Visit note: camera quadcopter for an online toy brand

The customer sells to beginners aged 14 and up, through its own web shop and marketplaces. It wants a small toy quadcopter with prop guards and a camera. Its present one comes back with broken blades, or damaged by the courier.

Volume is 50,000 a year. Ex-works cost should stay under US$15 with battery, without handset and charger.

What they need:
- No more than 220 x 220 mm and 60 mm high, to fit their carton tray. The packed craft must survive a 0.8 m parcel drop.
- Up to 120 g ready to fly, with lift of at least 1.4 times its weight on a fresh battery.
- 6 minutes of ordinary flying per charge, from one 3.7 V lithium cell, drawing about 30 W at steady full throttle. The cell needs UN 38.3 papers.
- A bump into a wall at 1 m/s should not let the wall or the guard touch the blades.
- A landing at 1.5 m/s on carpet, on all feet, does no damage.
- A blocked rotor stops by itself within half a second.
- The owner changes blades and battery without tools. Most returns could be a spare in an envelope.
- It flies indoors and in calm weather outdoors, over carpet fluff and cut grass.
- 2-megapixel video, stored on the owner's microSD card (15 x 11 mm), which comes out without opening the craft.
- It works with their 2.4 GHz handset at 30 m. Their USB charger takes a two-way BT3.0 battery plug, 3 mm pitch.
- It should look like a small spacecraft in orange, black and greys, and the colours must not scratch off.

The maker is a mid-sized toy factory with its own toolroom, plastics moulding, pad printing, spray booths, packing and assembly lines. Nearby suppliers do circuit boards, stamping, springs, die casting, turned and headed parts, rubber, foam, textiles, motors, batteries and cartons.

# The design

**What the flying asks for**

I aim at 90 g, but the pieces add up to an estimated 103 g, so I size the flight on the heavier figure. Hover then takes 0.103 x 9.81 / 4 = 0.25 N from each rotor. Lift of 1.4 times the weight takes 0.35 N.

Three knocks matter. A wall at 1 m/s brings ½ x 0.103 x 1² = 0.05 J. A landing at 1.5 m/s, stopped over about 5 mm of carpet and leg, peaks near 50 g, which is about 12.5 N on each of four feet. Pushing on a new propeller takes about 40 N, an estimate still to be tested.

**Large slow blades or small fast ones**

The tray allows large blades. I place the rotors 98 mm apart across the craft and 96 mm along it, with 86 mm three-blade propellers. Neighbouring tips pass 10 mm apart.

The simpler choice is a 55 mm propeller straight on each motor. For the same lift, ideal power rises as 86 / 55, or 1.56 times, and leaving out the gears wins back only 13 %. Hover current would go from about 4 A to 5.4 A, and 80 % of an 800 mAh cell would last 7 minutes at hover, with little left for climbing. So I gear the motors down.

Brushless motors would last longer, but each needs a three-phase driver. The US$15 aim speaks against that. Four 8.5 x 20 mm brushed coreless motors need one transistor switch and a diode each.

**Torque at each rotor**

A motor gives 1.3 mN m at 41,000 rpm. A 9-tooth pinion drives a 35-tooth gear, ratio 3.89. At 87 % efficiency the propeller gets 1.3 x 3.89 x 0.87 = 4.4 mN m at 10,540 rpm. The blades should absorb that and give about 0.41 N each, 1.6 times the weight in all.

The tooth force is only 1.3 / 1.8 = 0.7 N, or 1.4 N in spin-up. That puts about 1.4 / (2.2 x 0.4 x 0.25) = 6 MPa on a tooth, against some 20 MPa in fatigue, so I use moulded gears of module 0.4: nylon on the motor, acetal on the shaft. Their wear is still to be tested. The 1.5 mm steel shaft has a 1.4 mm tip, which sees 16 MPa in torsion at the 8.8 mN m peak of spin-up.

Two oil-filled bronze bushes, 17.2 mm apart between centres, carry the shaft. Lift pulls the gear's hub against the lower bush. Each diagonal pair of rotors has its own hand of propeller and sense of motor, so the torques cancel.

**A body split at one level**

Left and right body halves would carry two rotors each, and the joint between them would have to keep the shafts parallel. I split the body at z = 21 mm instead. The frame above the seam is one ABS moulding with arms, motor sockets and shaft tubes, so all eight bush seats lie in one piece.

The arms are hollow, 11 mm wide, and carry the motor leads. Two inner webs in each arm hang 2 mm below the seam. I estimate that they roughly double the frame arm's bending strength, which is still to be tested. The belly closes the arms and holds the cell 9.8 mm above the ground.

At this volume every plastic piece is injection moulded. Walls are mostly 1 mm, faces are drafted, and screw bosses have cored 1.1 mm pilots for 1.4 mm tapping screws.

**A guard that bends**

Four separate rings would each hang on one collar and one screw. One cloverleaf ties the lobes together, so that neighbours share a knock. It is polypropylene, which bends where ABS would crack. The rim is 1.8 mm wide and 2.5 mm high, 5 mm outside the blade tips. Sprung Vs join the lobes at the sides, and eight raised pads take the first touch.

The rim, the propeller hubs and the fin all end at 50 mm, so a tray lid can rest on several places at once.

**Fluff, feet and blade changes**

Under each rotor a claw combines a foot with a closed gear cover. Two screws release it for cleaning or replacement. A small pad inside stands 0.15 mm below the shaft. It takes the push when the owner fits a propeller, so the gear does not.

The propellers are polypropylene and grip only the last 2.8 mm of the shaft. They should pull off by hand.

**Battery and charging**

A bought 25 x 42 x 9 mm pouch with protection circuit slides in from behind, with 15 % of its thickness left for swelling. At 25C it can give 20 A, against 16 A while all four rotors spin up. A screwed cover would need a tool, so the door has a tongue with a 0.8 mm barb, and lifting the tongue frees it.

The 20 AWG leads end in a BT3.0 plug outside the tail, where it pulls straight out for charging.

**Electronics and wiring**

One four-layer board carries the controller, gyro, radio and four motor switches. Two screws and four foam pads hold it. The motors plug in below it through 26 AWG leads. The aerial is 30 mm of wire, a quarter wave at 2.4 GHz. Part of it runs under the camera's recorder, which may cost some range.

Each motor channel has a current shunt. A blocked motor is held to 4 A, and after 0.3 s at that limit all four stop.

The camera sits behind a nose dome. Its recorder stands on two frame posts, with the card slot open on the right flank.

**Colour without paint**

Sprayed shells would scratch and add a process. Each colour is its own ABS moulding: black canopy, cheeks and motor caps, orange shoulder trims, pale side panels and nose. Panels and trims are cemented, the nose is trapped between frame and canopy, and the rest is screwed.

**Assembly and service**

Bushes, motors, board, camera, lamps and recorder go into the open frame, and their leads are plugged in. The finished canopy is screwed on from below, then the belly with cell and door. The shafts enter from beneath and the claws shut them in. The guard drops over the shaft tubes, and each motor cap shares one screw with it. The propellers and the battery plug come last.

**Check against the brief**

- Size: met, about 202 x 200 x 50 mm over the pads, against 220 x 220 x 60 mm.
- Mass: met against 120 g at an estimated 103 g, which is over my own 90 g aim.
- Lift: 1.6 times the weight by calculation; to be tested.
- Flying time: 0.8 x 0.8 Ah / 4 A = 9.6 minutes at hover; ordinary flying to be tested. Constant full throttle would empty the cell in 5.9 minutes.
- Supply: met, 3.7 V x 8.2 A = 30 W. UN 38.3 papers must come with the bought cell.
- Wall bump: missed. About 3 N, an estimate, brings the rim to the blades. That absorbs ½ x 3 N x 5 mm = 0.008 J of the 0.05 J. Beyond it the blades touch, and the current limit has to stop them. A stiffer rim would add mass at the far edge and pass more shock to the shaft tubes, but before release the guard must get more stiffness and more room round the blades, so that it takes the whole 0.05 J without touching them. The tray leaves (220 - 202) / 2 = 9 mm beyond the guard on each side, so the room can grow from 5 mm to about 14 mm. Over that distance the push has to rise to 2 x 0.05 J / 14 mm = 7 N. A larger guard bends more easily, so it needs stouter sections to push back that hard. The width of the rim, the cranked struts and the side springs still have to be worked out together for that load, and tried against a wall. The model doesn't have this change yet: it still shows the 1.8 mm rim, 5 mm outside the blade tips.
- Landing: to be tested. The claw sees about 16 MPa on four feet. The arm's root takes up to 12.5 N x 70 mm = 0.9 N m, and its stress must be worked out before release. Landing on one foot could be four times worse and may snap the claw: 64 MPa is more than ABS bears, so the leg must be thickened.
- Blocked rotor: 0.3 s by design; to be tested.
- Tool-free battery: met. Blades should come off by hand, but the 40 N is an estimate and varies with the bore; to be tested. The bore's ±0.035 mm on 0.05 mm of grip spreads it from 12 to 68 N. At 12 N the hub may slip, as 12 x 0.7 = 8.4 mN m is under the 8.8 of spin-up, so the bore needs a closer tolerance.
- Spares by post: met for propellers, claws and guard, which come off with a screwdriver at most.
- Fluff: gears covered, but the shafts have no seals; to be tested.
- Video and card: met by the bought camera and the side slot.
- Radio at 30 m and parcel drop: to be tested. I still need the handset's protocol from the customer. If range falls short, the aerial must move clear of the recorder.
- Charger plug: met, two ways at 3 mm pitch.
- Look and colours: met, coloured through.
- Cost: not costed; to be added up against US$15 before release. Brushed motors, moulded gears, a single guard and unpainted shells serve it.

design.py (build123d, millimetres) builds the pieces and their assembly, and ends with product, the parts list, where each made piece names the folder of its shop programs. Its other words: bodies: what moves as one, the first standing still; joins: how the copies of a body hold; joints: a tree, each at 0 in the pose drawn; after: joints that move first; holds_by: the pair that keeps a setting, or hand, or load; stops: copies that meet at the end of a range; couples: gears, screws, belts and cables; cables: drawn only; order: each copy with the way it comes from, and how far; show: about six seconds of the product at work; limbs: a latch, tab or flap that bends as part of its piece; yearly: how many are made in a year; spec: the ratings, loads, sizes and flows of such a product; drives: what moves each axis; tools: tool points with their payload; balances: it walks, flies, swims or balances; tolerances: datums, sizes and fits that matter, by piece. Part 1 of 2:

FILE: design.py
"""Toy quadcopter with a cloverleaf guard, 200 x 200 x 50. The nose points to -Y, the left side is +X."""
import functools
import math

from build123d import *


# ---- Layout
ROTOR_X, ROTOR_Y, ARM_ANGLE = 49, 48, 50
TOP = 50  # guard, hubs and fin
SEAM, DECK, SILL = 21, 25, 29  # frame's underside, top of arms and pods, canopy's underside
WALL, DRAFT, BOSS_DRAFT = 1, 1, 0.6
# Rotor: side, end, sense seen from above (1 is anticlockwise), angle of the first blade.
# Each diagonal has its own hand of propeller, so that the torques cancel; the clockwise pair mirrors the other
ROTORS = {"front right": (-1, -1, -1, 66), "rear right": (-1, 1, 1, -10), "rear left": (1, 1, -1, 22), "front left": (1, -1, 1, -41)}

# ---- Tapping screws and their bosses
SCREW_D, PILOT_D, CLEAR_D, BOSS_D = 1.4, 1.1, 1.6, 3.2
SCREW_LENGTHS = {"Board": 4, "Canopy": 4, "Cheek": 4, "Belly": 4, "Claw": 7, "Guard": 7}
CUP_D, CUP_H, CUP_PLAY = 5.2, 0.9, 0.1  # the cup in which a boss of the other shell stands
SHELL_PLAY = 0.25  # in the cups for the belly and the canopy, which stand far apart

# ---- Drive. In a pod, U runs out along the arm from the propeller shaft, and V across it.
MODULE, PRESSURE_ANGLE, PINION_TEETH, GEAR_TEETH, SHIFT = 0.4, 20, 9, 35, 0.3
PINION_BACKLASH, GEAR_BACKLASH = 0.04, 0.08
MOTOR_U = -MODULE * (PINION_TEETH + GEAR_TEETH) / 2
MOTOR_D, MOTOR_L, MOTOR_SHAFT_D, MOTOR_SHAFT_L, MOTOR_Z = 8.5, 20, 1, 4.5, 19  # 8520 coreless motor
PINION_Z, PINION_W, PINION_GRIP, PINION_LEAD = 15.8, 3, 0.05, 0.15
GEAR_Z, GEAR_W, GEAR_WEB, GEAR_RIM_D, GEAR_HUB_D, GEAR_HUB_Z = 16.2, 2.2, 1, 11, 3.4, 14.6
GEAR_HOLES, GEAR_HOLE_D, GEAR_HOLE_R = 6, 2, 3.6
GEAR_GATES, GEAR_GATE_R, DIMPLE_D, DIMPLE_H = 3, 4.7, 1.2, 0.2  # dimples for the gates, on the web
BUSH_BORE, BUSH_D, BUSH_L, BUSH_SEAT_D, BUSH_PROUD = 1.53, 4, 2, 3.95, 0.2  # sintered bush 1.5 x 4 x 2
TUBE_D, TUBE_BORE, TUBE_TOP = 6, 3.2, 37.8
SOCKET_D, SOCKET_BORE, SOCKET_TOP, SLIT_W, LUG_R = 10.6, 8.41, 28, 1.8, 3.1
RIB_ANGLES, RIB_W, RIB_GRIP = (0, 130, -130), 0.6, 0.09  # crush ribs in the motor socket
KEEPER_Z, KEEPER_PLAY = 36.5, 0.03  # ribs in the cap centre the motor's top and keep it down
END_FLOAT, KNURL_GRIP = 0.2, 0.05
HUB_GRIP, HUB_GRIP_L, HUB_PLAY = 0.05, 2.8, 0.02  # a propeller goes on and off with about 40 N
PRESS_TOLERANCE, PINION_TOLERANCE = 0.035, 0.03  # each way, on the moulded bores that grip a shaft or bush
ANVIL_D, ANVIL_GAP = 2, 0.15  # a pad in the claw backs the shaft while a propeller is pushed on
SHAFT_D, SHAFT_TIP_D, SHAFT_Z, SHAFT_L, SHAFT_TIP_L = 1.5, 1.4, 14.1, 30, 6
BUSH_Z = (MOTOR_Z - BUSH_PROUD, TUBE_TOP + BUSH_PROUD - BUSH_L)

# ---- Propeller. The blade lies along X with its leading edge toward +Y.
HUB_Z = BUSH_Z[1] + BUSH_L + END_FLOAT / 2
HUB_D, CROWN_D, CROWN_H, RECESS_D, RECESS_H = 5.2, 6.4, 3, 4.2, 4.6
BLADES, LEAD_Y, CAMBER_Z = 3, 3, 49.2
BLADE_PLAN = [(2.5, 1.6, 0), (9, 2.6, 0), (42, LEAD_Y, 3), (42.6, -6.7, 1.5), (13, -10.6, 4), (2.5, -1.6, 0)]  # x, y, corner radius
BLADE_ROWS = [(2, 0.36, 0.011, 1.3), (45, 0.16, 0.009, 0.8)]  # x, slope at the leading edge, curl, thickness

# ---- Pod, motor cap and claw
BOWL_R, BOWL_TAIL_R, BOWL_TAIL_U, BOWL_CHAMFER = 10.2, 8.4, -8, 1.8
CAP_R, CAP_MOTOR_R, CAP_TOP, CAP_LOW, CAP_STEP_U, CAP_HOLE_D = 5.5, 6.6, 41.2, 39.2, (-5.3, -3.5), 6.4
CAP_SLOT_ANGLES, CAP_SLOT_W, CAP_SLOT_TOP = (110, 150), 1.5, 37
POST_U, EYE_D = 7.6, 4
CLAW_KNEE_Z, CLAW_FLOOR_Z, CLAW_TAPER = 17.5, 14.1, 2.3
CLAW_SCREWS, CLAW_BOSS_Z, BLISTER_D = [(-7.4, 5.9), (-7.4, -5.9)], 18, 4
CLAW_LUG_ANGLES, CLAW_LUG_W, CLAW_LUG_Z = (50, 128), 1.2, 19.4  # lugs in the bowl and in its tail locate the claw
HIP_U, HIP_W, HIP_Z, SHOULDER_U, SHOULDER_W = 11.3, 3, 23.6, 10.6, 6  # the blocks at the top of the leg
HEEL_U, HEEL_R, HEEL_Z = 2, (6, 3), 10.6
LEG_W, LEG_DRAFT = 2.4, 0.75
LEG_BACK = [(10.7, SEAM), (11.3, 10), (17.4, 6.4), (21.5, 0.8)]  # straight, then an arc
LEG_SOLE = [(21, 0), (17.8, 0), (14, 4.2), (9, 6.2), (4.6, 7.9), (2, 11)]  # flat, then two arcs

# ---- Guard
RIM_R, RIM_W, RIM_H, NECK_R = 48, 1.8, 2.5, 6
PAD_ANGLES, PAD_SWEEP, PAD_RAMP, PAD_R = (21.5, 75), 42, 3.5, (54.6, 53.2)  # side pad, end pad
PAD_GROOVES, GROOVE_W, GROOVE_DEPTH = (5.5, 11.5, 17, 22, 26.5), 0.6, 0.3  # degrees from the pad's tip
SPRING_PLAN = [(84.5, 13.5), (79.4, 7), (81.5, 2.4), (85.8, 0.8)]  # outer edge of half a side spring
SPRING_INSIDE = [(82.6, 0), (79.6, 1.4), (76.4, 6.8), (81.5, 12.9)]
SPRING_GROOVE = [(81.2, 11), (78, 6.8), (80.5, 2.2), (81, 2.4), (78.6, 6.8), (81.7, 10.7)]
STRUT_Z, STRUT_H, STRUT_W, STRUT_KNEE_R, STRUT_ELBOW = 29.5, 2, 1.6, 23, (46.8, 43.6)
STRUT_BLEND, STRUT_GROOVE_R = 1.5, 30
STRUT_ANGLES = {-1: 46, 1: 52}  # outer strut of the front and of the rear lobes
COLLAR_D, COLLAR_BORE, COLLAR_ARC, COLLAR_Z = 8.3, 6.3, 250, 28.5  # the struts deepen to the collar

# ---- Frame and belly. Plans give the left half, from the nose back.
HULL_W, HULL_FRONT, NOSE_Y, TAIL_Y = 16, -19.6, -23.2, 31
HULL_PLAN = [(6.6, NOSE_Y), (8.2, HULL_FRONT), (13.6, HULL_FRONT), (HULL_W, -16.6)]
CHIN_PLAN, CHIN_H = [(6.8, -30.5), (7.6, -18)], 2.6
ARM_W, ARM_FLAT, ARM_BOTTOM, ARM_U = 11, 6, 17.5, (-12, -60)
ARM_SOLE, WEB_V, WEB_ENDS, WEB_Z = 9, (3.4, 4.4), (-12, 13.6), 19  # two webs deepen each arm, from this u to this x
BAND_U, BAND_H, VENT_U, VENT_SIZE, VENT_V = (-16.4, -18.6), 0.9, (-21, -23.5, -26), (1.1, 1.7), 4.3
NACELLE_X, NACELLE_R, NACELLE_Y, NACELLE_Z = 24.7, 5.8, (-1.3, 10.4), 13.5
NACELLE_NOSE = [(0, -1.5), (2.7, -1.2), (3, -0.6), (4.4, -0.5), (4.7, 0)]  # radius, y from the front face
NACELLE_RIBS = (1.5, 4, 6.5)
BELLY_Z, BAY_W, BAY_FRONT = 8.8, 14.1, -19.1
BELLY_SCREW_U, CANOPY_SCREW_U, BELLY_BOSS_Z, HEAD_RECESS_D = -26, -45, 19.8, 3.4
CANOPY_TAIL_SCREW = (12.7, 22.5)
BAY_VENT_X, BAY_VENT_SIZE = (3.6, 7, 10.4), (28, 1.5)

# ---- Battery bay
CELL_SIZE, CELL_Y, CELL_Z = (25, 42, 9), 4.1, BELLY_Z + WALL  # 902540 pouch
CELL_END = CELL_Y + CELL_SIZE[1] / 2
BAY_H, RAIL_X, RAIL_END, RAIL_RAMP, CROSS_RIB_Y = 10.4, 8, 22.6, (3, 1.5), 12.8  # the pouch may swell by 15 %
CELL_PAD_SIZE, CELL_PAD_T = (14, 6), 2  # foam on the front wall, squeezed by 30 %
ROOF_PAD_SIZE, ROOF_PAD_T, ROOF_PAD_R, ROOF_PAD_Y = (4.4, 6.1), 10, 2, 15.8  # foam under the deck holds the cell down, squeezed by 15 to 37 % as it swells
PULL_TAB, LEAD_NOTCH = (5, 12, 0.2), (5.6, 3.2)
PEG_D, DOOR_T, DOOR_PLAY, DOOR_OVERTRAVEL, DOOR_STOP_X, DOOR_STOP_Z = 1.6, 1.4, 0.2, 0.15, 13, 23
HINGE_Y = CELL_END + DOOR_T / 2
DOOR_SWING = Vector(TAIL_Y - HINGE_Y, DOOR_STOP_Z - SEAM)  # from the hinge to the edge that stops the open door
DOOR_OPEN = round(90 + math.degrees(math.atan2(DOOR_SWING.Y, DOOR_SWING.X) - math.asin(DOOR_T / 2 / DOOR_SWING.length)), 1)
LATCH_X, LATCH_W, LATCH_T, LATCH_L, LATCH_LIFT = 4, 12, 1.2, 15.5, 6  # a lift of about 4 N frees the barb and swings the door up
BARB_AT, BARB_W, BARB_L, BARB_H, KEEPER_W = 10.5, 6, 2.4, 0.8, 2
LATCH_Y = CELL_END + DOOR_T
CATCH_Y = LATCH_Y + BARB_AT
BELLY_END = CATCH_Y + KEEPER_W

# ---- Electrics
BOARD_Z, BOARD_T = 26, 0.8
BOARD_PLAN = [(12.5, -14), (14, -12.5), (14, 14), (10.8, 16.1), (10.8, 29.5)]
BOARD_SCREWS = [(0, -11), (0, 20)]
WINDOW, TAIL_WINDOW, PIN_WINDOW = (28, 18.8), (4, 3.4), (6.4, 4)
FOAM_SIZE, FOAM_T, FOAM_R, FOAM_AT = (4, 4), 1.5, 0.8, (11.2, 11.5)  # the board squeezes the foam by a third
MOTOR_PORT, TOP_PORT, SWITCH_AT, AERIAL_AT = (1.4, 5.1), (5.2, -11.2), (5.7, 28.4), (-11.6, 14.3)
MOTOR_PITCH, MOTOR_SOCKET, MOTOR_LEAD_D = 2, (8, 2, 7), 0.8  # Pico-Lock 2.0 header, 26 AWG
PORT_PITCH, TOP_PORT_T, TOP_PORT_H, PLUG_OUT, PLUG_GRIP = 1.25, 3.2, 4.2, 1.6, 0.04  # PicoBlade header
BATTERY_PITCH, BATTERY_SOCKET, BATTERY_PLUG_L, BATTERY_LEAD_D = 3, (7.6, 4, 7), 7, 1.6  # BT3.0 battery plug, 20 AWG
BATTERY_X, BATTERY_PIN_Y = -6.5, 25.2
SWITCH_SIZE, KNOB, KNOB_OUT, SWITCH_TRAVEL = (9, 3.6, 3.5), 1.5, 2, 2  # JS102011SAQN slide switch
LAMP_X, LAMP_Z, LAMP_D = 10.9, 27.05, 3
LENS_D, CAMERA_BOARD, CAMERA_Y = 5.2, (12, 0.8, 7.6), -18.2
RECORDER_X, RECORDER_Y, RECORDER_Z, RECORDER_SCREW_Y = 15.8, (3.2, 19.1), 32, 17.2
RIBBON_X, RIBBON_SOCKET = 2, (9, 3.2, 1)  # hinged socket for the camera's flat cable
CARD_Y, CARD_HOLDER, CARD_SLOT = 9.3, (11.4, 12, 1.4), (11.2, 0.9)  # microSD card, 15 x 11

# ---- Canopy, cheeks, trims and nose
PLATE_TOP = SILL + WALL
PLATE_PLAN = [*HULL_PLAN[:3], (20, -18), (20, 0), (17.2, 0), (17.2, 20), (15.8, 23), (15.8, TAIL_Y - 0.2)]
PLATE_WINDOW, PLATE_WINDOW_AT = (7, 12), (18.6, -23.4)  # under each cheek
LEDGE_X, LEDGE_Y, LEDGE_Z = (10.6, 11.7), (-43.5, -24), 31.4  # along the inside of each cheek
# y, half width at the sill, half width and height of the shoulder, half width and height of the top
FUSELAGE = [(-23, 6.6, 6, 32.4, 3, 34.6), (-17.5, 9.8, 8.6, 34.6, 4.4, 38.6), (-6, 10.2, 8.8, 36, 6.6, 43.6),
            (4, 10, 7.7, 36.5, 5.8, 46.6), (19, 9, 6.2, 37, 3.3, TOP), (22.6, 8, 5.4, 37, 2.9, 49.4)]
SPINE_PANEL, COCKPIT_PANEL = [(4.4, 0.5), (1.7, 17.5)], [(2.8, -16.5), (4.8, -7)]
SPINE_VENTS = (-5, -3.4, -1.8)
FIN_PANEL, FIN_PANEL_LIFT = [(2, 36.5), (20, 36.5), (19.8, 47.4), (2.2, 43.4)], 1.8  # y, z
ENGINE_W, ENGINE_Y, ENGINE_Z, TOWER_Y, TOWER_Z, TAIL_DECK = 17.3, (1.6, 20.2), 37, 7.2, 41.5, (12, 32)
TRIM_X, TRIM_W, TRIM_PEGS, TRIM_PEG_D, TRIM_PEG_L = 13.3, 8, (10, 13.6), 1.8, 2
TRIM = [(1.8, 2, 42), (3.5, 3.4, 44.6), (7, 4, 46.2), (11, 4, 46.3), (15, 4, 45.7), (19, 3.8, 44.4), (22, 3, 43)]  # y, half width, top
TRIM_BEAD_Y, TRIM_SEAM_Y, TRIM_SEAM_X = (4.6, 6.4), (7.4, 13, 19.5), 2
# y, inner x, outer x, top
CHEEK = [(-50, 12.8, 15, 31.2), (-45.5, 12.2, 19.4, 33.4), (-38.5, 12, 22.8, 36.2), (-30, 12, 24.9, 39.2),
         (-21.5, 11.8, 25.5, 41.4), (-13.5, 11.5, 25.4, 42.3), (-6, 11.4, 24.4, 42.2), (1.2, 11.4, 22.2, 41.2)]
CHEEK_FLAT_X, CHEEK_WALL, CHEEK_SCREWS = 24.6, 1.3, [(17.6, -33), (17.8, -4.5)]
CHEEK_TIP_GROOVES = [((13.8, -48.5), (14, -34)), ((15, -47.5), (15.6, -38)), ((16.4, -46.5), (17.4, -38)), ((17.9, -45), (19.4, -38)), ((19.6, -43.4), (21.2, -38))]
CHEEK_TOP_GROOVES = [((x + 0.8, -17), (x, -7)) for x in (15.8, 17.4, 19, 20.6, 22.2)]
CHEEK_EDGE_SEAMS = [((21.4, -36), (23, -22)), ((14, -32.5), (14, -8))]
CHEEK_RECESS = [(17.6, -35.5), (20.4, -35.5), (20.8, -27), (18.4, -18.5), (15.4, -18.5), (15.4, -23)]
CHEEK_SEAM_Y = (-5.8, -0.4)
CHEEK_STUD_X, CHEEK_STUD_Y, CHEEK_STUDS, CHEEK_STUD_PITCH = (18.6, 20), -34.4, 6, 1.3
PANEL = [(-29, PLATE_TOP), (-10, PLATE_TOP), (-10.4, 36.2), (-13.4, 38.6), (-22, 37.8), (-28.8, 36)]  # y, z
PANEL_PLAY, PANEL_FLANGE = 0.1, 1.2
NOSE_D, NOSE_TIP_Y, NOSE_HOLE_D, NOSE_EARS = 7.6, -27.8, 2.4, (10, 2.6)
YOKE_R, YOKE_Y = 5.2, -24.4  # the collar round the nose


def lean(height, angle=DRAFT):
    return abs(height) * math.tan(math.radians(angle))


def polar(radius, angle):
    return radius * math.cos(math.radians(angle)), radius * math.sin(math.radians(angle))


def both_sides(half):
    return [*half, *((-x, y) for x, y in reversed(half))]


def oblong(x0, x1, y0, y1):
    return [(x0, y0), (x1, y0), (x1, y1), (x0, y1)]


def inset(points, by):
    """An anticlockwise polygon with each side moved inward."""
    moved = []
    for before, here, after in zip([points[-1], *points], points, [*points[1:], points[0]]):
        a, b = ((Vector(q) - Vector(p)).normalized().rotate(Axis.Z, 90) for p, q in ((before, here), (here, after)))
        corner = Vector(here) + (a + b) * (by / (1 + a.dot(b)))
        moved.append((corner.X, corner.Y))
    return moved


def polygon(points, plane=Plane.XY):
    return Face(Wire.make_polygon([plane.from_local_coords(tuple(p)) for p in points]))


def level(z):
    return Plane.XY.offset(z)


def upright(points, y, foot=0, tilt=0):
    """Points (x, z) across the craft at y; tilt leans them toward +Y from the height foot up."""
    return [Vector(x, y + (z - foot) * math.tan(math.radians(tilt)), z) for x, z in points]


def egg(radius, tail_radius, tail_u, z):
    """A circle about the propeller shaft and another inboard of it, joined by tangents."""
    normal = math.degrees(math.acos((radius - tail_radius) / tail_u))
    (a, b), (c, d) = polar(radius, normal), polar(tail_radius, normal)
    with BuildSketch(level(z)) as sketch:
        with BuildLine():
            ThreePointArc((a, -b), (radius, 0), (a, b))
            Line((a, b), (tail_u + c, d))
            ThreePointArc((tail_u + c, d), (tail_u - tail_radius, 0), (tail_u + c, -d))
            Line((tail_u + c, -d), (a, -b))
        make_face()
    return sketch.face().moved(Location((0, 0, z)))


def lofted(sections, ruled=True):
    with BuildPart() as body:
        loft(sections, ruled=ruled)
    return body.part


def block(plan, z0, z1, draft=DRAFT):
    """The plan at z0, drawn to z1 with draft."""
    return lofted([polygon(plan, level(z0)), polygon(inset(plan, lean(z1 - z0, draft)), level(z1))])


def post(d, root, tip, at=(0, 0), draft=BOSS_DRAFT):
    """A round boss or core pin, d across at its tip."""
    with BuildPart() as body:
        revolve(polygon([(0, root), (d / 2 + lean(tip - root, draft), root), (d / 2, tip), (0, tip)], Plane.XZ), Axis.Z)
    return body.part.moved(Location((*at, 0)))


def pin(d, z0, z1, at=(0, 0)):
    return post(d, z0, z1, at, draft=0)


def seat(d, mouth, floor, at=(0, 0), lead=0.2, draft=0):
    """A hole with a lead-in at its mouth, d across halfway down."""
    way, taper = math.copysign(lead, floor - mouth), lean(floor - mouth, draft) / 2
    with BuildPart() as body:
        revolve(polygon([(0, mouth), (d / 2 + taper + lead, mouth), (d / 2 + taper, mouth + way), (d / 2 - taper, floor), (0, floor)], Plane.XZ), Axis.Z)
    return body.part.moved(Location((*at, 0)))


def pilot(mouth, floor, at):
    """The cored hole in which a tapping screw cuts its thread."""
    return seat(PILOT_D, mouth, floor, at, draft=BOSS_DRAFT)


def cup(z, at, play=CUP_PLAY):
    """A low ring that locates a boss of the other shell."""
    with BuildPart() as ring:
        add(post(CUP_D, z, z + CUP_H, at))
        add(seat(BOSS_D + play, z + CUP_H, z, at, draft=DRAFT), mode=Mode.SUBTRACT)
    return ring.part


def fin(profile, width, root, tip):
    """A rib with this profile in XZ, width across at the height tip, and drafted from the height root."""
    reach = max(abs(x) for x, _ in profile) + 1
    with BuildPart() as rib:
        extrude(polygon(profile, Plane.XZ), width, both=True)
        add(block(oblong(-reach, reach, -width / 2, width / 2), tip, root, -BOSS_DRAFT), mode=Mode.INTERSECT)
    return rib.part


def rod_along_y(d, x, z, y0, y1):
    return Solid.make_cylinder(d / 2, y1 - y0, Plane((x, y0, z), z_dir=(0, 1, 0)))


def stroke(start, end, width=GROOVE_W):
    """The plan of a straight groove."""
    a, b = Vector(start), Vector(end)
    side = (b - a).normalized().rotate(Axis.Z, 90) * (width / 2)
    return [(p.X, p.Y) for p in (a - side, b - side, b + side, a + side)]


def engraving(body, plans):
    """What lies within the plans, down to a groove's depth under the body's top."""
    with BuildPart() as cutter:
        extrude([polygon(plan, level(PLATE_TOP + 0.2)) for plan in plans], TOP, dir=(0, 0, 1))
        add(body.moved(Location((0, 0, -GROOVE_DEPTH))), mode=Mode.SUBTRACT)
    return cutter.part


def at_rotor(sx, sy, angle):
    """On a propeller shaft, with X pointing outward at the angle from the craft's X axis."""
    return Location((sx * ROTOR_X, sy * ROTOR_Y, 0), sy * (90 - sx * (90 - angle)))


PODS = [at_rotor(sx, sy, ARM_ANGLE) for sx, sy, _, _ in ROTORS.values()]
LOBES = [at_rotor(sx, sy, STRUT_ANGLES[sy]) for sx, sy, _, _ in ROTORS.values()]
SIDES = (1, -1)


def in_pod(pod, u, v=0, z=0):
    return tuple(round(c, 3) for c in (pod * Location((u, v, z))).position)


CANOPY_SCREWS = [*(in_pod(pod, CANOPY_SCREW_U)[:2] for pod in PODS if pod.position.Y < 0), *both_sides([CANOPY_TAIL_SCREW])]
BELLY_SCREWS = [in_pod(pod, BELLY_SCREW_U)[:2] for pod in PODS]
RECORDER_SCREWS = [(side * TRIM_X, RECORDER_SCREW_Y) for side in SIDES]


# ---- Frame
def arm(z, wall=0, span=ARM_U, sole=ARM_FLAT):
    """Half an arm, from the seam up or down to z. With a wall: the room inside it."""
    way = math.copysign(1, z - SEAM)
    half, flat = ARM_W / 2 - wall, sole / 2 - 0.42 * wall
    top = z - way * wall
    knee = top - way * (half - flat)
    section = both_sides([(half + lean(knee - SEAM, 3), SEAM), (half, knee), (flat, top)])
    with BuildPart() as body:
        extrude(polygon(section, Plane.YZ.offset(span[0])), span[0] - span[1], dir=(-1, 0, 0))
    return body.part


def bowl(*rows):
    """The pod's outline, set in by the given amount at each height."""
    return lofted([egg(BOWL_R - by, BOWL_TAIL_R - by, BOWL_TAIL_U, z) for z, by in rows])


def nacelle(wall=0):
    """The upper half of the side engine, with a stepped intake and ribs."""
    front, rear = NACELLE_Y
    if wall:
        radius = NACELLE_R - wall - GROOVE_DEPTH / 2
        profile = [(0, front + 0.3), (radius, front + wall), (radius, rear - wall), (0, rear - wall + 0.2)]
    else:
        ribs = [p for y in NACELLE_RIBS for p in ((NACELLE_R, y - 0.4), (NACELLE_R - 0.25, y), (NACELLE_R, y + 0.4))]
        profile = [*((r, front + y) for r, y in NACELLE_NOSE), (NACELLE_R, front + 0.15), *ribs, (NACELLE_R, rear), (0, rear + 0.3)]
    with BuildPart() as body:
        revolve(polygon(profile), Axis((0, 0, 0), (0, -1, 0)), 180)
    return body.part.moved(Location((NACELLE_X, 0, SEAM)))


@functools.cache
def frame_body(wall=0):
    """The frame's outside, or with a wall the room under it."""
    knee = DECK - BOWL_CHAMFER
    with BuildPart() as body:
        add(block(inset(both_sides([*HULL_PLAN, (HULL_W, TAIL_Y)]), wall), SEAM, DECK - wall))
        add(block(inset(both_sides(CHIN_PLAN), wall), SEAM, SEAM + CHIN_H - 1.25 * wall, 12))
        with Locations(*PODS):
            add(bowl((SEAM, 1.15 * wall), (knee - 0.42 * wall, 1.15 * wall + 0.1), (DECK - wall, BOWL_CHAMFER + 0.55 * wall)))
            add(arm(DECK, wall))
        for side in SIDES:
            add(nacelle(wall) if side > 0 else nacelle(wall).mirror(Plane.YZ))
        add(block(oblong(-NACELLE_X + 2, NACELLE_X - 2, NACELLE_Y[0] + 0.4 + wall, NACELLE_Y[1] - 2), SEAM, DECK - 0.4 - wall))
    return body.part


def wire_slit():
    """Relief slit of the motor socket, through which the motor's leads go down into the arm."""
    return block(oblong(MOTOR_U - 6, MOTOR_U - 3.5, -SLIT_W / 2, SLIT_W / 2), MOTOR_Z, SOCKET_TOP + 1, -BOSS_DRAFT)


@functools.cache
def gearbox():
    """What a pod holds: shaft tube, motor socket, guard post and the claw's bosses"""
    roof = DECK - WALL / 2
    with BuildPart() as box:
        for tube_end, socket_end in ((TUBE_TOP, SOCKET_TOP), (MOTOR_Z, MOTOR_Z)):
            add(post(TUBE_D, roof, tube_end))
            add(post(SOCKET_D, roof, socket_end, (MOTOR_U, 0)))
            add(block(oblong(MOTOR_U / 2 - 1, -2, -2, 2), roof, socket_end, BOSS_DRAFT))
        for angle in (125, -125):
            add(block(oblong(LUG_R, SOCKET_D / 2 - 0.3, -1.1, 1.1), MOTOR_Z, MOTOR_Z - WALL).moved(Location((MOTOR_U, 0, 0), angle)))
        add(post(BOSS_D, DECK - WALL + 0.1, COLLAR_Z, (POST_U, 0)))
        add(block(oblong(0, POST_U, -0.65, 0.65), roof, COLLAR_Z, BOSS_DRAFT))
        add(block(oblong(-0.65, 0.65, -COLLAR_D / 2, COLLAR_D / 2), roof, COLLAR_Z, BOSS_DRAFT))
        for u, v in CLAW_SCREWS:
            add(post(BOSS_D, roof, CLAW_BOSS_Z, (u, v)))
            add(block(oblong(u - 1.3, u + 1.3, *sorted((v, v + math.copysign(2.1, v)))), DECK - 1.4, SEAM))
    return box.part


def gearbox_bores():
    middle = (MOTOR_Z + TUBE_TOP) / 2
    with BuildPart() as bores:
        add(post(SOCKET_BORE, SOCKET_TOP, MOTOR_Z, (MOTOR_U, 0)))
        with Locations(*[Location((MOTOR_U, 0, 0), angle) for angle in RIB_ANGLES]):
            add(block(oblong((MOTOR_D - RIB_GRIP) / 2, SOCKET_D / 2, -RIB_W / 2, RIB_W / 2), MOTOR_Z + 2, SOCKET_TOP, 0), mode=Mode.SUBTRACT)
        add(post(MOTOR_D, SOCKET_TOP, SOCKET_TOP - 0.4, (MOTOR_U, 0), 30))
        add(wire_slit())
        add(seat(BUSH_SEAT_D, TUBE_TOP, BUSH_Z[1], draft=BOSS_DRAFT))
        add(seat(BUSH_SEAT_D, MOTOR_Z, BUSH_Z[0] + BUSH_L, draft=BOSS_DRAFT))
        for end in (TUBE_TOP, MOTOR_Z):
            add(post(TUBE_BORE, end, middle))
        add(pilot(COLLAR_Z, DECK, (POST_U, 0)))
        for at in CLAW_SCREWS:
            add(pilot(CLAW_BOSS_Z, DECK - 1.8, at))
    return bores.part


def arm_vents():
    """Blind grooves in the arm's shoulders."""
    length, width = VENT_SIZE
    with BuildPart() as vents:
        add([block(oblong(u - length / 2, u + length / 2, side * VENT_V - width / 2, side * VENT_V + width / 2), SEAM + 1.4, DECK, -DRAFT)
             for u in VENT_U for side in SIDES])
        add(arm(DECK).moved(Location((0, 0, -GROOVE_DEPTH - 0.1))), mode=Mode.SUBTRACT)
    return vents.part


@functools.cache
def stiffeners(hanging):
    """The arms' webs and the claws' lugs: either their roots, or what hangs below the seam inside the belly and the claws"""
    (inner, outer), (start, end_x) = WEB_V, WEB_ENDS
    if hanging:
        section = [(inner, SEAM), (inner + 0.03, WEB_Z), (outer - 0.25, WEB_Z), (outer - 0.02, WEB_Z + 0.5), (outer, SEAM)]
    else:
        section = [(inner, SEAM), (outer + 0.3, SEAM), (outer + 0.35, DECK + 2), (inner - lean(DECK + 2 - SEAM, BOSS_DRAFT), DECK + 2)]
    with BuildPart() as one_arm:
        for side in SIDES:
            extrude(polygon([(side * v, z) for v, z in section], Plane.YZ.offset(start)), start - ARM_U[1] + 1, dir=(-1, 0, 0))
            for u, radius, length, angle in zip((0, BOWL_TAIL_U), (BOWL_R, BOWL_TAIL_R), (1.1, 2.4), CLAW_LUG_ANGLES):
                face = radius - WALL - CUP_PLAY
                profile = [(face - length, SEAM), (face - length + 0.05, CLAW_LUG_Z), (face - 0.3, CLAW_LUG_Z), (face - 0.06, CLAW_LUG_Z + 0.5), (face, SEAM)]
                lug = (fin(profile, CLAW_LUG_W, SEAM, CLAW_LUG_Z) if hanging
                       else block(oblong(face - length, radius - WALL / 2, -CLAW_LUG_W / 2 - 0.02, CLAW_LUG_W / 2 + 0.02), SEAM, DECK, -BOSS_DRAFT))
                add(lug.moved(Location((u, 0, 0), side * angle)))
    with BuildPart() as ribs:
        with Locations(*PODS):
            add(one_arm.part)
        add(block(oblong(-end_x, end_x, -ROTOR_Y, ROTOR_Y), WEB_Z - 1, SILL, -BOSS_DRAFT), mode=Mode.SUBTRACT)
        # The inner webs of the front and the rear arm meet
        with GridLocations(2 * end_x + WALL - 0.1, 0, 2, 1):
            add(block(oblong(-WALL / 2, WALL / 2, -2, 2), SEAM, *((WEB_Z, BOSS_DRAFT) if hanging else (DECK, -BOSS_DRAFT))))
    return ribs.part


def bay_roof():
    """Ramped rails and two cross ribs over the cell, all at one level; the cross ribs also tie the arms together"""
    roof, tip, (run, rise) = DECK - WALL / 2, CELL_Z + BAY_H, RAIL_RAMP
    edge = WINDOW[1] / 2 + 0.1
    with BuildPart() as ribs:
        for front, rear in ((HULL_FRONT + WALL / 2, -edge), (edge, RAIL_END)):
            start = [(front, roof), (front, SEAM), (front + 1.3, SEAM), (front + 1.6, tip)] if front < 0 else [(front, roof), (front + 0.1, tip)]
            rail = fin([*start, (rear - run, tip), (rear - 0.1, tip + rise), (rear, roof)], WALL, roof, tip)
            with Locations(*[Location((side * RAIL_X, 0, 0), 90) for side in SIDES]):
                add(rail)
        reach = HULL_W - WALL / 2
        cross = fin(both_sides([(reach, roof), (reach, SEAM), (reach - 0.7, SEAM), (reach - 0.9, tip)]), WALL, roof, tip)
        with GridLocations(0, 2 * CROSS_RIB_Y, 1, 2):
            add(cross)
    return ribs.part


def door_gap():
    """The opening in the frame's tail in which the door swings."""
    return block(oblong(-HULL_W + WALL + 0.1, HULL_W - WALL - 0.1, TAIL_Y - 2, TAIL_Y + 1), SEAM, DOOR_STOP_Z)


def tail_notches(z0, z1, draft):
    """The ways through the tail for the switch and for the battery socket"""
    return [block(oblong(x - width / 2 - 0.3, x + width / 2 + 0.3, TAIL_Y - 2, TAIL_Y + 1), z0, z1, draft)
            for x, width in ((SWITCH_AT[0], SWITCH_SIZE[0]), (BATTERY_X, BATTERY_SOCKET[0]))]


def hinge_bore():
    return Solid.make_cylinder(PEG_D / 2 + 0.1, 2 * HULL_W + 2, Plane((-HULL_W - 1, HINGE_Y, SEAM), z_dir=(1, 0, 0)))


@functools.cache
def make_frame():
    rim = inset(both_sides([*HULL_PLAN, (HULL_W, TAIL_Y)]), lean(DECK - SEAM))
    with BuildPart() as frame:
        add(frame_body())
        with Locations(*PODS):
            add(arm(DECK, -BAND_H, BAND_U) & block(oblong(-30, 0, -ARM_W / 2 + 0.4, ARM_W / 2 - 0.4), SEAM + 1, SILL))
            add(block(oblong(BOWL_R - 2, HIP_U, -HIP_W / 2, HIP_W / 2), SEAM, HIP_Z, 3))
        add(frame_body(WALL) - stiffeners(False), mode=Mode.SUBTRACT)
        add(stiffeners(True))
        add(bay_roof())
        add(door_gap(), mode=Mode.SUBTRACT)
        # Coaming round the board, with notches for the nose, the lamps, the switch and the battery socket
        add(block(rim, DECK, SILL))
        add(block(inset(rim, WALL + 0.25), DECK, SILL, -DRAFT), mode=Mode.SUBTRACT)
        add(block(oblong(-YOKE_R, YOKE_R, YOKE_Y, NOSE_Y + WALL / 2), SILL, SEAM + CHIN_H - 0.5, -DRAFT))
        add(rod_along_y(NOSE_D + 0.1, 0, SILL, YOKE_Y - 1, NOSE_Y + 2), mode=Mode.SUBTRACT)
        with GridLocations(2 * LAMP_X, 0, 2, 1):
            radius, wall_y = LAMP_D / 2 + 0.05, (HULL_FRONT - 1, HULL_FRONT + 2)
            add(rod_along_y(2 * radius, 0, LAMP_Z, *wall_y) + block(oblong(-radius, radius, *wall_y), LAMP_Z, SILL + 1, 0), mode=Mode.SUBTRACT)
        add(tail_notches(BOARD_Z + 0.5, SILL + 1, -DRAFT), mode=Mode.SUBTRACT)
        # Stops behind the camera
        behind = CAMERA_Y + CAMERA_BOARD[1] / 2 + 0.1
        with GridLocations(CAMERA_BOARD[0] - 2, 0, 2, 1):
            add(block(oblong(-1, 1, behind, behind + 1.4), DECK, SILL - 1))
        # Bosses for the board, the recorder and the belly, and cups for the canopy's posts
        bosses = [(BOARD_SCREWS, DECK, BOARD_Z, SEAM + 0.9), (RECORDER_SCREWS, DECK, RECORDER_Z, DECK + 1), (BELLY_SCREWS, DECK - WALL, BELLY_BOSS_Z, DECK - 1.3)]
        add([post(BOSS_D, root, tip, at) for places, root, tip, _ in bosses for at in places])
        add([*(post(BOSS_D, DECK - WALL, SEAM, at) for at in BOARD_SCREWS), *(cup(DECK, at, SHELL_PLAY) for at in CANOPY_SCREWS)])
        add([block(oblong(*sorted((x, math.copysign(HULL_W - 0.6, x))), y - 1.2, y + 1.2), DECK, SILL - 0.2, BOSS_DRAFT) for x, y in RECORDER_SCREWS])
        add([pilot(tip, floor, at) for places, _, tip, floor in bosses for at in places], mode=Mode.SUBTRACT)
        # Windows for the motor sockets, and for the tails of the battery socket and the signal sockets
        with BuildSketch(level(DECK - WALL)):
            RectangleRounded(*WINDOW, 1)
            with Locations((BATTERY_X, BATTERY_PIN_Y)):
                RectangleRounded(*PIN_WINDOW, 0.4)
            with Locations(*[(side * TOP_PORT[0], TOP_PORT[1] + 0.6) for side in SIDES]):
                RectangleRounded(*TAIL_WINDOW, 0.4)
            with Locations(*CANOPY_SCREWS):
                Circle(CLEAR_D / 2)
        extrude(amount=WALL, mode=Mode.SUBTRACT)
        add(hinge_bore(), mode=Mode.SUBTRACT)
        with Locations(*PODS):
            add(gearbox())
            add(gearbox_bores(), mode=Mode.SUBTRACT)
            add(arm_vents(), mode=Mode.SUBTRACT)
    return frame.part


# ---- Belly and battery door
@functools.cache
def belly_body(wall=0):
    """The belly's outside, or with a wall the room in it, which is open at the tail."""
    tail = BELLY_END + 0.4 + 2 * wall
    rim = both_sides([*HULL_PLAN[2:], (HULL_W, tail)])
    floor = both_sides([(BAY_W - 1, BAY_FRONT), (BAY_W, BAY_FRONT + 1.25), (BAY_W, tail - 0.4)])
    outer, (front, rear) = NACELLE_X + NACELLE_R, NACELLE_Y
    with BuildPart() as body:
        loft([polygon(inset(rim, wall), level(SEAM)), polygon(inset(floor, wall), level(BELLY_Z + wall))], ruled=True)
        add(block(inset(both_sides([CHIN_PLAN[0], (CHIN_PLAN[1][0], HULL_FRONT + 3)]), wall), SEAM, SEAM - CHIN_H + wall, 12))
        with Locations(*PODS):
            add(arm(ARM_BOTTOM, wall, sole=ARM_SOLE))
        loft([polygon(oblong(-outer + 1.2 * wall, outer - 1.2 * wall, front + wall, rear - wall), level(SEAM)),
              polygon(oblong(-outer + 5 + 0.55 * wall, outer - 5 - 0.55 * wall, front + 0.5 + wall, rear - 1.5 - wall), level(NACELLE_Z + wall))], ruled=True)
    return body.part


def claw_room():
    """What the belly's arm leaves free for the claw."""
    return bowl((SEAM, -0.25), (ARM_BOTTOM - 1, 0))


def tail_slope():
    """Behind the frame the bay's sides slope down to the floor, so that fingers reach the cell."""
    with BuildPart() as room:
        extrude(polygon([(TAIL_Y, SEAM), (BELLY_END, CELL_Z + 1.2), (BELLY_END + 3, CELL_Z + 1.2), (BELLY_END + 3, SEAM)], Plane.YZ), HULL_W + 2, both=True)
    return room.part


@functools.cache
def make_belly():
    with BuildPart() as belly:
        add(belly_body())
        add(belly_body(WALL), mode=Mode.SUBTRACT)
        add(tail_slope(), mode=Mode.SUBTRACT)
        with Locations(*PODS):
            add(claw_room(), mode=Mode.SUBTRACT)
        for at in BELLY_SCREWS:
            add(post(CUP_D + 2 * lean(CUP_H, BOSS_DRAFT), ARM_BOTTOM + 0.5, BELLY_BOSS_Z, at))
            add(cup(BELLY_BOSS_Z, at, SHELL_PLAY))
            add(pin(HEAD_RECESS_D, ARM_BOTTOM, BELLY_BOSS_Z - WALL, at), mode=Mode.SUBTRACT)
            add(pin(CLEAR_D, ARM_BOTTOM, BELLY_BOSS_Z, at), mode=Mode.SUBTRACT)
        # The door shuts against a rib on each side wall, just after its barb has dropped in
        for side in SIDES:
            stop = block(oblong(*sorted((side * DOOR_STOP_X, side * HULL_W)), CELL_END - 1.4, CELL_END - DOOR_OVERTRAVEL), CELL_Z - 0.2, SEAM - 3, BOSS_DRAFT)
            add(stop & belly_body(WALL / 2))
        add(hinge_bore(), mode=Mode.SUBTRACT)
        # Vents under the cell, and the window for the door's barb
        with BuildSketch(level(BELLY_Z)):
            with Locations(*[(side * x, CELL_Y) for x in BAY_VENT_X for side in SIDES]):
                SlotOverall(*BAY_VENT_SIZE, rotation=90)
            with Locations((LATCH_X, CATCH_Y + 0.05)):
                Rectangle(BARB_W + 0.8, BARB_L + 0.6, align=(Align.CENTER, Align.MAX))
        extrude(amount=WALL, mode=Mode.SUBTRACT)
    return belly.part


DOOR_Z = CELL_Z + DOOR_PLAY + 0.05
LATCH_SOLE = [(HINGE_Y, DOOR_Z), (CATCH_Y, DOOR_Z - 0.12), (LATCH_Y + LATCH_L, DOOR_Z)]  # y, z


@functools.cache
def make_door():
    """A flat stop for the cell's whole end. Its tongue runs aft along the floor, with a barb underneath and a free end to lift."""
    top_w, low_w = HULL_W - WALL - DOOR_PLAY - 0.25, BAY_W - WALL - DOOR_PLAY
    tip, (notch_w, notch_h) = LATCH_SOLE[-1][0], LEAD_NOTCH
    barb = [(CATCH_Y - BARB_L, DOOR_Z), (CATCH_Y - 0.5, CELL_Z - BARB_H), (CATCH_Y, CELL_Z - BARB_H), (CATCH_Y, DOOR_Z)]
    with BuildPart() as tongue:
        extrude(polygon([*LATCH_SOLE, (tip, DOOR_Z + LATCH_T - 0.2), (HINGE_Y, DOOR_Z + LATCH_T)], Plane.YZ), LATCH_W, both=True)
        extrude(polygon(both_sides([(LATCH_W / 2, HINGE_Y), (LATCH_W / 2 - 0.2, tip - 1.5), (LATCH_W / 2 - 1.7, tip)]), level(CELL_Z)), SEAM, dir=(0, 0, 1), mode=Mode.INTERSECT)
        extrude(polygon(barb, Plane.YZ), BARB_W / 2, both=True)
    with BuildPart() as door:
        extrude(polygon(upright(both_sides([(low_w, DOOR_Z), (top_w, SEAM)]), CELL_END)), DOOR_T, dir=(0, 1, 0))
        extrude(polygon(upright(oblong(BATTERY_X - notch_w / 2, BATTERY_X + notch_w / 2, CELL_Z, CELL_Z + notch_h), CELL_END)), DOOR_T, dir=(0, 1, 0), mode=Mode.SUBTRACT)
        with Locations((0, HINGE_Y, SEAM)):
            Cylinder(PEG_D / 2, 2 * HULL_W - 0.2, rotation=(0, 90, 0))
        with Locations((LATCH_X, 0)):
            add(tongue.part)
    return door.part


# ---- Claw and motor cap
@functools.cache
def claw_cup(wall=0):
    """The gear cover's outside, or with a wall the room in it."""
    with BuildPart() as cover:
        add(bowl((SEAM, wall), (CLAW_KNEE_Z + 0.3 * wall, wall + 0.2), (CLAW_FLOOR_Z + wall, CLAW_TAPER + 0.6 * wall)))
        with Locations((HEEL_U, 0, HEEL_Z + wall)):
            Cone(HEEL_R[1] - 0.5 * wall, HEEL_R[0] - 0.5 * wall, CLAW_FLOOR_Z - HEEL_Z, align=(Align.CENTER, Align.CENTER, Align.MIN))
        # Room for the end of the motor's shaft
        add(post(BLISTER_D - 2 * wall, CLAW_FLOOR_Z + wall, CLAW_FLOOR_Z - WALL + wall, (MOTOR_U, 0), 15))
    return cover.part


def web_notch():
    """Where the arm's webs pass through the claw's tail"""
    half = WEB_V[1] + CUP_PLAY
    return block(oblong(BOWL_TAIL_U - BOWL_TAIL_R - 1, WEB_ENDS[0], -half, half), WEB_Z - 0.2, SEAM, -DRAFT)


@functools.cache
def make_claw():
    with BuildPart() as leg:
        with BuildSketch(Plane.XZ):
            with BuildLine():
                Polyline(LEG_SOLE[-1], (HEEL_U, CLAW_KNEE_Z), (BOWL_R - 0.6, SEAM), *LEG_BACK[:2])
                ThreePointArc(*LEG_BACK[1:])
                Polyline(LEG_BACK[-1], *LEG_SOLE[:2])
                ThreePointArc(*LEG_SOLE[1:4])
                ThreePointArc(*LEG_SOLE[3:])
            make_face()
        extrude(amount=LEG_W, both=True)
        add(block(oblong(0, 25, -LEG_W / 2, LEG_W / 2), 0, SEAM, -LEG_DRAFT), mode=Mode.INTERSECT)
    with BuildPart() as claw:
        add(claw_cup())
        add(leg.part)
        add(block(oblong(BOWL_R - 3, SHOULDER_U, -SHOULDER_W / 2, SHOULDER_W / 2), SEAM, CLAW_KNEE_Z, 3))
        add(claw_cup(WALL), mode=Mode.SUBTRACT)
        add(web_notch(), mode=Mode.SUBTRACT)
        add(post(ANVIL_D, HEEL_Z + WALL / 2, SHAFT_Z - ANVIL_GAP) & claw_cup(WALL / 2))
        for u, v in CLAW_SCREWS:
            add(post(BOSS_D + 0.2, CLAW_FLOOR_Z + 0.9, CLAW_BOSS_Z, (u, v)))
            add(post(BOSS_D + 0.2, CLAW_FLOOR_Z + 0.9, CLAW_FLOOR_Z, (u, v)))
            add(block(oblong(u - 1.4, u + 1.4, *sorted((v, v + math.copysign(3, v)))), CLAW_FLOOR_Z + 0.5, CLAW_BOSS_Z) & claw_cup(WALL / 2))
            add(pin(CLEAR_D, CLAW_FLOOR_Z, CLAW_BOSS_Z, (u, v)), mode=Mode.SUBTRACT)
    return claw.part


@functools.cache
def cap_body(wall=0):
    """The motor cap's outside, or with a wall the room in it."""
    top, edge = CAP_TOP - wall, 0.8 - 0.5 * wall
    by = wall + lean(top - DECK)
    step = [(CAP_STEP_U[0] - 0.4 * wall, top), (CAP_STEP_U[1] - 0.4 * wall, CAP_LOW - wall), (POST_U, CAP_LOW - wall), (POST_U, top)]
    with BuildPart() as body:
        loft([egg(CAP_R - k, CAP_MOTOR_R - k, MOTOR_U, z) for z, k in ((DECK, wall), (top - edge, by), (top, by + edge))], ruled=True)
        extrude(polygon(step, Plane.XZ), CAP_MOTOR_R, both=True, mode=Mode.SUBTRACT)
    return body.part


def cap_notches():
    """Cooling slots round the motor, and the ways out for the three struts."""
    strut_top = STRUT_Z + STRUT_H
    slot = block(oblong(CAP_MOTOR_R - 2, CAP_MOTOR_R + 1, -CAP_SLOT_W / 2, CAP_SLOT_W / 2), CAP_SLOT_TOP, DECK, -BOSS_DRAFT)
    return [*(slot.moved(Location((MOTOR_U, 0, 0), side * angle)) for angle in CAP_SLOT_ANGLES for side in SIDES),
            block(oblong(-1.3, 1.3, -CAP_MOTOR_R - 1, CAP_MOTOR_R + 1), strut_top, DECK, -DRAFT),
            block(oblong(2, POST_U + EYE_D, -EYE_D / 2 - 0.1, EYE_D / 2 + 0.1), strut_top, DECK, -DRAFT)]


def motor_keepers():
    """Stepped ribs under the cap's roof, with a lead-in, round the top of the motor."""
    radius, top = MOTOR_D / 2 + KEEPER_PLAY, MOTOR_Z + MOTOR_L + KEEPER_PLAY
    ribs = []
    for angle in RIB_ANGLES:
        back = CAP_MOTOR_R - WALL / 2 if angle else -MOTOR_U - CAP_HOLE_D / 2 - 0.1
        profile = [(radius + 0.3, KEEPER_Z), (back - 0.1, KEEPER_Z), (back, CAP_TOP), (LUG_R - 0.1, CAP_TOP), (LUG_R, top), (radius - 0.02, top), (radius, KEEPER_Z + 0.7)]
        ribs.append(fin(profile, WALL, CAP_TOP, KEEPER_Z).moved(Location((MOTOR_U, 0, 0), angle)))
    return ribs


@functools.cache
def make_cap():
    with BuildPart() as cap:
        add(cap_body())
        with BuildSketch(level(STRUT_Z + STRUT_H)):
            SlotCenterToCenter(2 * POST_U, EYE_D)
        extrude(amount=WALL)
        add(cap_body(WALL) - motor_keepers(), mode=Mode.SUBTRACT)
        add(cap_notches(), mode=Mode.SUBTRACT)
        add(pin(CAP_HOLE_D, TUBE_TOP, CAP_TOP), mode=Mode.SUBTRACT)
        add(pin(CLEAR_D, STRUT_Z, CAP_LOW, (POST_U, 0)), mode=Mode.SUBTRACT)
    return cap.part


# ---- Guard
RIM_Z = TOP - RIM_H
STRUT_BACK = [(STRUT_KNEE_R, STRUT_Z + STRUT_H), STRUT_ELBOW, (RIM_R - 0.5, RIM_Z)]


def on_lobe(radius, angle):
    x, y = polar(radius, angle)
    return ROTOR_X + x, ROTOR_Y + y


@functools.cache
def strut():
    """Level from the collar, then up a grooved ramp to an elbow, which blends into the rim."""
    outer, (elbow_r, elbow_z) = RIM_R + RIM_W - 0.1, STRUT_ELBOW
    knees = [(STRUT_KNEE_R + 0.5, STRUT_Z), (outer - 0.5, elbow_z - 1), *STRUT_BACK[:2]]
    with BuildPart() as body:
        with BuildSketch(Plane.XZ) as side:
            add(polygon([(COLLAR_BORE / 2 + 0.3, COLLAR_Z), (POST_U + EYE_D, COLLAR_Z), *knees[:2], (outer, RIM_Z), *STRUT_BACK[::-1], (COLLAR_BORE / 2 + 0.3, STRUT_Z + STRUT_H)]))
            for knee, radius in zip(knees, (10, 3.5, 8, 1.5)):
                fillet(side.vertices().sort_by_distance((*knee, 0))[0], radius)
        extrude(amount=STRUT_W, both=True)
        add(block(oblong(0, outer + 1, -STRUT_W / 2, STRUT_W / 2), COLLAR_Z, RIM_Z, -BOSS_DRAFT), mode=Mode.INTERSECT)
        with BuildSketch(Plane.XZ):
            add(polygon(oblong(STRUT_GROOVE_R, outer + 1, STRUT_Z, RIM_Z - STRUT_BLEND)))
            add(side.sketch_local.moved(Location((-GROOVE_DEPTH, GROOVE_DEPTH / 2))), mode=Mode.SUBTRACT)
            add(polygon([STRUT_BACK[0], (outer - 1.2, elbow_z), (outer - 1.2, RIM_Z), (STRUT_KNEE_R, RIM_Z)]), mode=Mode.SUBTRACT)
        extrude(amount=GROOVE_W / 2, both=True, mode=Mode.SUBTRACT)
        flank = STRUT_W / 2 + STRUT_BLEND
        with BuildSketch(Plane.YZ.offset(RIM_R + 0.1)):
            add(polygon(oblong(-flank + 0.2, flank - 0.2, RIM_Z - STRUT_BLEND + 0.1, RIM_Z)))
            with Locations((-flank, RIM_Z - STRUT_BLEND - 0.03), (flank, RIM_Z - STRUT_BLEND - 0.03)):
                Circle(STRUT_BLEND, mode=Mode.SUBTRACT)
        extrude(amount=RIM_W - 0.4)
    return body.part


def rim_quarter():
    """Plan of one lobe, from the side spring round to the neck at the end of the craft."""
    outer = RIM_R + RIM_W
    neck = math.degrees(math.acos(-ROTOR_X / (outer + NECK_R)))
    neck_y = on_lobe(outer + NECK_R, neck)[1]
    start = -math.degrees(math.atan2(ROTOR_Y - SPRING_PLAN[0][1], SPRING_PLAN[0][0] - ROTOR_X))
    (side, end), (side_r, end_r) = PAD_ANGLES, PAD_R
    with BuildSketch() as plan:
        with BuildLine():
            Polyline(SPRING_INSIDE[0], (SPRING_PLAN[-1][0], 0), *SPRING_PLAN[:0:-1], on_lobe(outer, start))
            RadiusArc(on_lobe(outer, start), on_lobe(outer, side - PAD_SWEEP), -outer)
            ThreePointArc(on_lobe(outer, side - PAD_SWEEP), on_lobe(outer + 0.3 * (side_r - outer), side - PAD_SWEEP / 2), on_lobe(side_r, side))
            Line(on_lobe(side_r, side), on_lobe(outer, side + PAD_RAMP))
            RadiusArc(on_lobe(outer, side + PAD_RAMP), on_lobe(outer, end - PAD_RAMP), -outer)
            Line(on_lobe(outer, end - PAD_RAMP), on_lobe(end_r, end))
            ThreePointArc(on_lobe(end_r, end), on_lobe(outer + 0.35 * (end_r - outer), end + PAD_SWEEP / 2), on_lobe(outer, end + PAD_SWEEP))
            RadiusArc(on_lobe(outer, end + PAD_SWEEP), on_lobe(outer, neck), -outer)
            RadiusArc(on_lobe(outer, neck), (0, neck_y - NECK_R), NECK_R)
            Line((0, neck_y - NECK_R), (0, neck_y - NECK_R - RIM_W))
            RadiusArc((0, neck_y - NECK_R - RIM_W), on_lobe(RIM_R, neck), -NECK_R - RIM_W)
            ThreePointArc(on_lobe(RIM_R, neck), on_lobe(RIM_R, ARM_ANGLE), on_lobe(RIM_R, start - 2))
            Polyline(on_lobe(RIM_R, start - 2), *SPRING_INSIDE[-2::-1])
        make_face()
    return plan.sketch

@functools.cache
def make_guard():
    grooves = [stroke(on_lobe(RIM_R - 1, angle), on_lobe(PAD_R[0] + 1, angle))
               for tip, way in zip(PAD_ANGLES, (-1, 1)) for angle in (tip + way * step for step in PAD_GROOVES)]
    with BuildPart() as collar:
        revolve(polygon(oblong(COLLAR_BORE / 2, COLLAR_D / 2, COLLAR_Z, STRUT_Z + STRUT_H), Plane.XZ.rotated((0, 0, -COLLAR_ARC / 2))), Axis.Z, COLLAR_ARC)
        add(post(EYE_D - 0.1, STRUT_Z + STRUT_H, COLLAR_Z, (POST_U, 0)))
    with BuildPart() as guard:
        extrude(rim_quarter().moved(Location((0, 0, RIM_Z))), RIM_H, dir=(0, 0, 1))
        extrude([polygon(plan, level(TOP)) for plan in (*grooves, SPRING_GROOVE)], GROOVE_DEPTH, dir=(0, 0, -1), mode=Mode.SUBTRACT)
        mirror(about=Plane.YZ)
        mirror(about=Plane.XZ)
        with Locations(*[lobe * Rot(0, 0, angle) for lobe in LOBES for angle in (-90, 0, 90)]):
            add(strut())
        with Locations(*PODS):
            add(collar.part)
            add(pin(CLEAR_D, COLLAR_Z, STRUT_Z + STRUT_H, (POST_U, 0)), mode=Mode.SUBTRACT)
    return guard.part


# ---- Rotor
def camber(row, lift=0):
    """Three points of the blade's camber line, from ahead of the leading edge to behind the trailing edge."""
    x, slope, curl, thickness = row
    return [(x, LEAD_Y - s, CAMBER_Z - slope * s - curl * s * s + lift * thickness * full) for s, full in ((-0.5, 0.8), (6, 1.15), (14.5, 1))]


def blade_plan():
    with BuildSketch() as plan:
        add(polygon([corner[:2] for corner in BLADE_PLAN]))
        for x, y, radius in BLADE_PLAN:
            if radius:
                fillet(plan.vertices().sort_by_distance((x, y, 0))[0], radius)
    return plan.sketch


@functools.cache
def make_propeller_ccw():
    with BuildPart() as blade:
        sections = []
        for row in BLADE_ROWS:
            back, face = camber(row, 0.5), camber(row, -0.5)
            sections.append(Face(Wire([Edge.make_three_point_arc(*back), Edge.make_line(back[2], face[2]),
                                       Edge.make_three_point_arc(*face[::-1]), Edge.make_line(face[0], back[0])])))
        loft(sections, ruled=True)
        extrude(blade_plan(), TOP + 1, dir=(0, 0, 1), mode=Mode.INTERSECT)
    with BuildPart() as propeller:
        add(post(HUB_D, TOP - CROWN_H, HUB_Z, draft=DRAFT))
        add(pin(CROWN_D, TOP - CROWN_H, TOP))
        with PolarLocations(0, BLADES):
            add(blade.part)
        add(post(RECESS_D - 0.8, TOP, TOP - RECESS_H, draft=5), mode=Mode.SUBTRACT)
        # The shaft's tip is guided, gripped at its knurl only, and stops on the floor of the bore
        add(seat(SHAFT_TIP_D + HUB_PLAY, HUB_Z, SHAFT_Z + SHAFT_L - HUB_GRIP_L), mode=Mode.SUBTRACT)
        add(pin(SHAFT_TIP_D - HUB_GRIP, HUB_Z, SHAFT_Z + SHAFT_L), mode=Mode.SUBTRACT)
    return propeller.part


@functools.cache
def make_propeller_cw():
    with BuildPart() as propeller:
        add(make_propeller_ccw())
        mirror(about=Plane.XZ, mode=Mode.REPLACE)
    return propeller.part


def tip_diameter(teeth, shift):
    return MODULE * (teeth + 2 + 2 * shift)


def spur(teeth, shift, backlash, z):
    """Involute teeth, the first on +X."""
    alpha = math.radians(PRESSURE_ANGLE)
    base, tip = MODULE * teeth / 2 * math.cos(alpha), tip_diameter(teeth, shift) / 2
    root = tip - 2.25 * MODULE

    def half_tooth(radius):
        roll = math.acos(min(base / radius, 1))
        return math.degrees((math.pi / 2 + 2 * shift * math.tan(alpha) - backlash / MODULE) / teeth + math.tan(alpha) - alpha - math.tan(roll) + roll)

    foot = max(base, root)
    radii = [foot, foot + 0.45 * (tip - foot), tip]
    with BuildSketch(level(z)) as sketch:
        with BuildLine():
            for k in range(teeth):
                middle = 360 * k / teeth
                for side in SIDES:
                    ThreePointArc(*[polar(r, middle + side * half_tooth(r)) for r in radii])
                    if root < foot:
                        Line(*[polar(r, middle + side * half_tooth(foot)) for r in (root, foot)])
                RadiusArc(polar(tip, middle - half_tooth(tip)), polar(tip, middle + half_tooth(tip)), -tip)
                RadiusArc(polar(root, middle + half_tooth(foot)), polar(root, middle + 360 / teeth - half_tooth(foot)), -root)
        make_face()
    return sketch.sketch


GEAR_GATE_SPOTS = [polar(GEAR_GATE_R, 180 / GEAR_HOLES + 360 * k / GEAR_GATES) for k in range(GEAR_GATES)]


@functools.cache
def make_gear():
    hub_top = BUSH_Z[0] - END_FLOAT / 2
    with BuildPart() as gear:
        extrude(spur(GEAR_TEETH, -SHIFT, GEAR_BACKLASH, GEAR_Z), GEAR_W, dir=(0, 0, 1))
        add(post(GEAR_RIM_D, GEAR_Z, GEAR_Z + GEAR_W - GEAR_WEB, draft=DRAFT), mode=Mode.SUBTRACT)
        add(pin(GEAR_HUB_D, GEAR_HUB_Z, hub_top))
        with PolarLocations(GEAR_HOLE_R, GEAR_HOLES):
            add(pin(GEAR_HOLE_D, GEAR_Z, hub_top), mode=Mode.SUBTRACT)
        add([pin(DIMPLE_D, GEAR_Z + GEAR_W - DIMPLE_H, hub_top, at) for at in GEAR_GATE_SPOTS], mode=Mode.SUBTRACT)
        add(seat(SHAFT_D - KNURL_GRIP, GEAR_HUB_Z, hub_top), mode=Mode.SUBTRACT)
    return gear.part


@functools.cache
def make_pinion():
    with BuildPart() as pinion:
        extrude(spur(PINION_TEETH, SHIFT, PINION_BACKLASH, 0), PINION_W, dir=(0, 0, 1))
        add(seat(MOTOR_SHAFT_D - PINION_GRIP, PINION_W, 0, lead=PINION_LEAD), mode=Mode.SUBTRACT)
    return pinion.part


SHAFT_PROFILE = [(0, 0), (SHAFT_D / 2 - 0.15, 0), (SHAFT_D / 2, 0.25), (SHAFT_D / 2, SHAFT_L - SHAFT_TIP_L - 0.1),
                 (SHAFT_TIP_D / 2, SHAFT_L - SHAFT_TIP_L), (SHAFT_TIP_D / 2, SHAFT_L - 0.25), (SHAFT_TIP_D / 2 - 0.15, SHAFT_L), (0, SHAFT_L)]


@functools.cache
def make_shaft():  # knurled for the gear and for the propeller
    with BuildPart() as shaft:
        revolve(polygon(SHAFT_PROFILE, Plane.XZ), Axis.Z)
    return shaft.part


# ---- Canopy
@functools.cache
def fuselage(wall=0):
    """The faceted body with its tail fin, or with a wall the room in it."""
    sections = []
    for row, end in zip(FUSELAGE, (1, *[0] * (len(FUSELAGE) - 2), -1)):
        y, sill, shoulder, shoulder_z, top, top_z = row
        half = [(sill - 1.05 * wall, SILL), (shoulder - 1.1 * wall, shoulder_z - 0.3 * wall), (top - 0.85 * wall, top_z - 1.35 * wall)]
        sections.append(polygon(upright(both_sides(half), y + end * wall, SILL, end * DRAFT)))
    return lofted(sections)


@functools.cache
def canopy_body(wall=0):
    half, (front, rear) = TRIM_W / 2 - 0.1, ENGINE_Y
    with BuildPart() as body:
        add(fuselage(wall))
        add(block(inset(oblong(-ENGINE_W - 0.3, ENGINE_W + 0.3, front, rear + 0.3), wall), SILL, ENGINE_Z - wall))
        with GridLocations(2 * TRIM_X, 0, 2, 1):
            add(block(inset(oblong(-half, half, TOWER_Y, rear), wall), ENGINE_Z - wall, TOWER_Z - wall))
        add(block(inset(oblong(-TAIL_DECK[0], TAIL_DECK[0], rear - 3, TAIL_Y - 0.3), wall), SILL, TAIL_DECK[1] - wall, 5))
    return body.part


def fin_panels():
    """A raised panel on each flank of the fin."""
    with BuildPart() as panels:
        extrude(polygon(FIN_PANEL, Plane.YZ), ENGINE_W, both=True)
        add(fuselage().moved(Location((0, 0, FIN_PANEL_LIFT))), mode=Mode.INTERSECT)
    return panels.part


def canopy_notches():
    """Half the nose housing's seat, and the openings for the microSD card, the switch and the battery socket"""
    card = CARD_SLOT[0] / 2 + 0.3
    return [rod_along_y(NOSE_D + 0.1, 0, SILL, YOKE_Y - 1, NOSE_Y + 2),
            block(oblong(-ENGINE_W - 0.6, -RECORDER_X, CARD_Y - card, CARD_Y + card), SILL, RECORDER_Z + 0.2),
            *tail_notches(SILL, BOARD_Z + BOARD_T + BATTERY_SOCKET[1] + 0.1, DRAFT)]
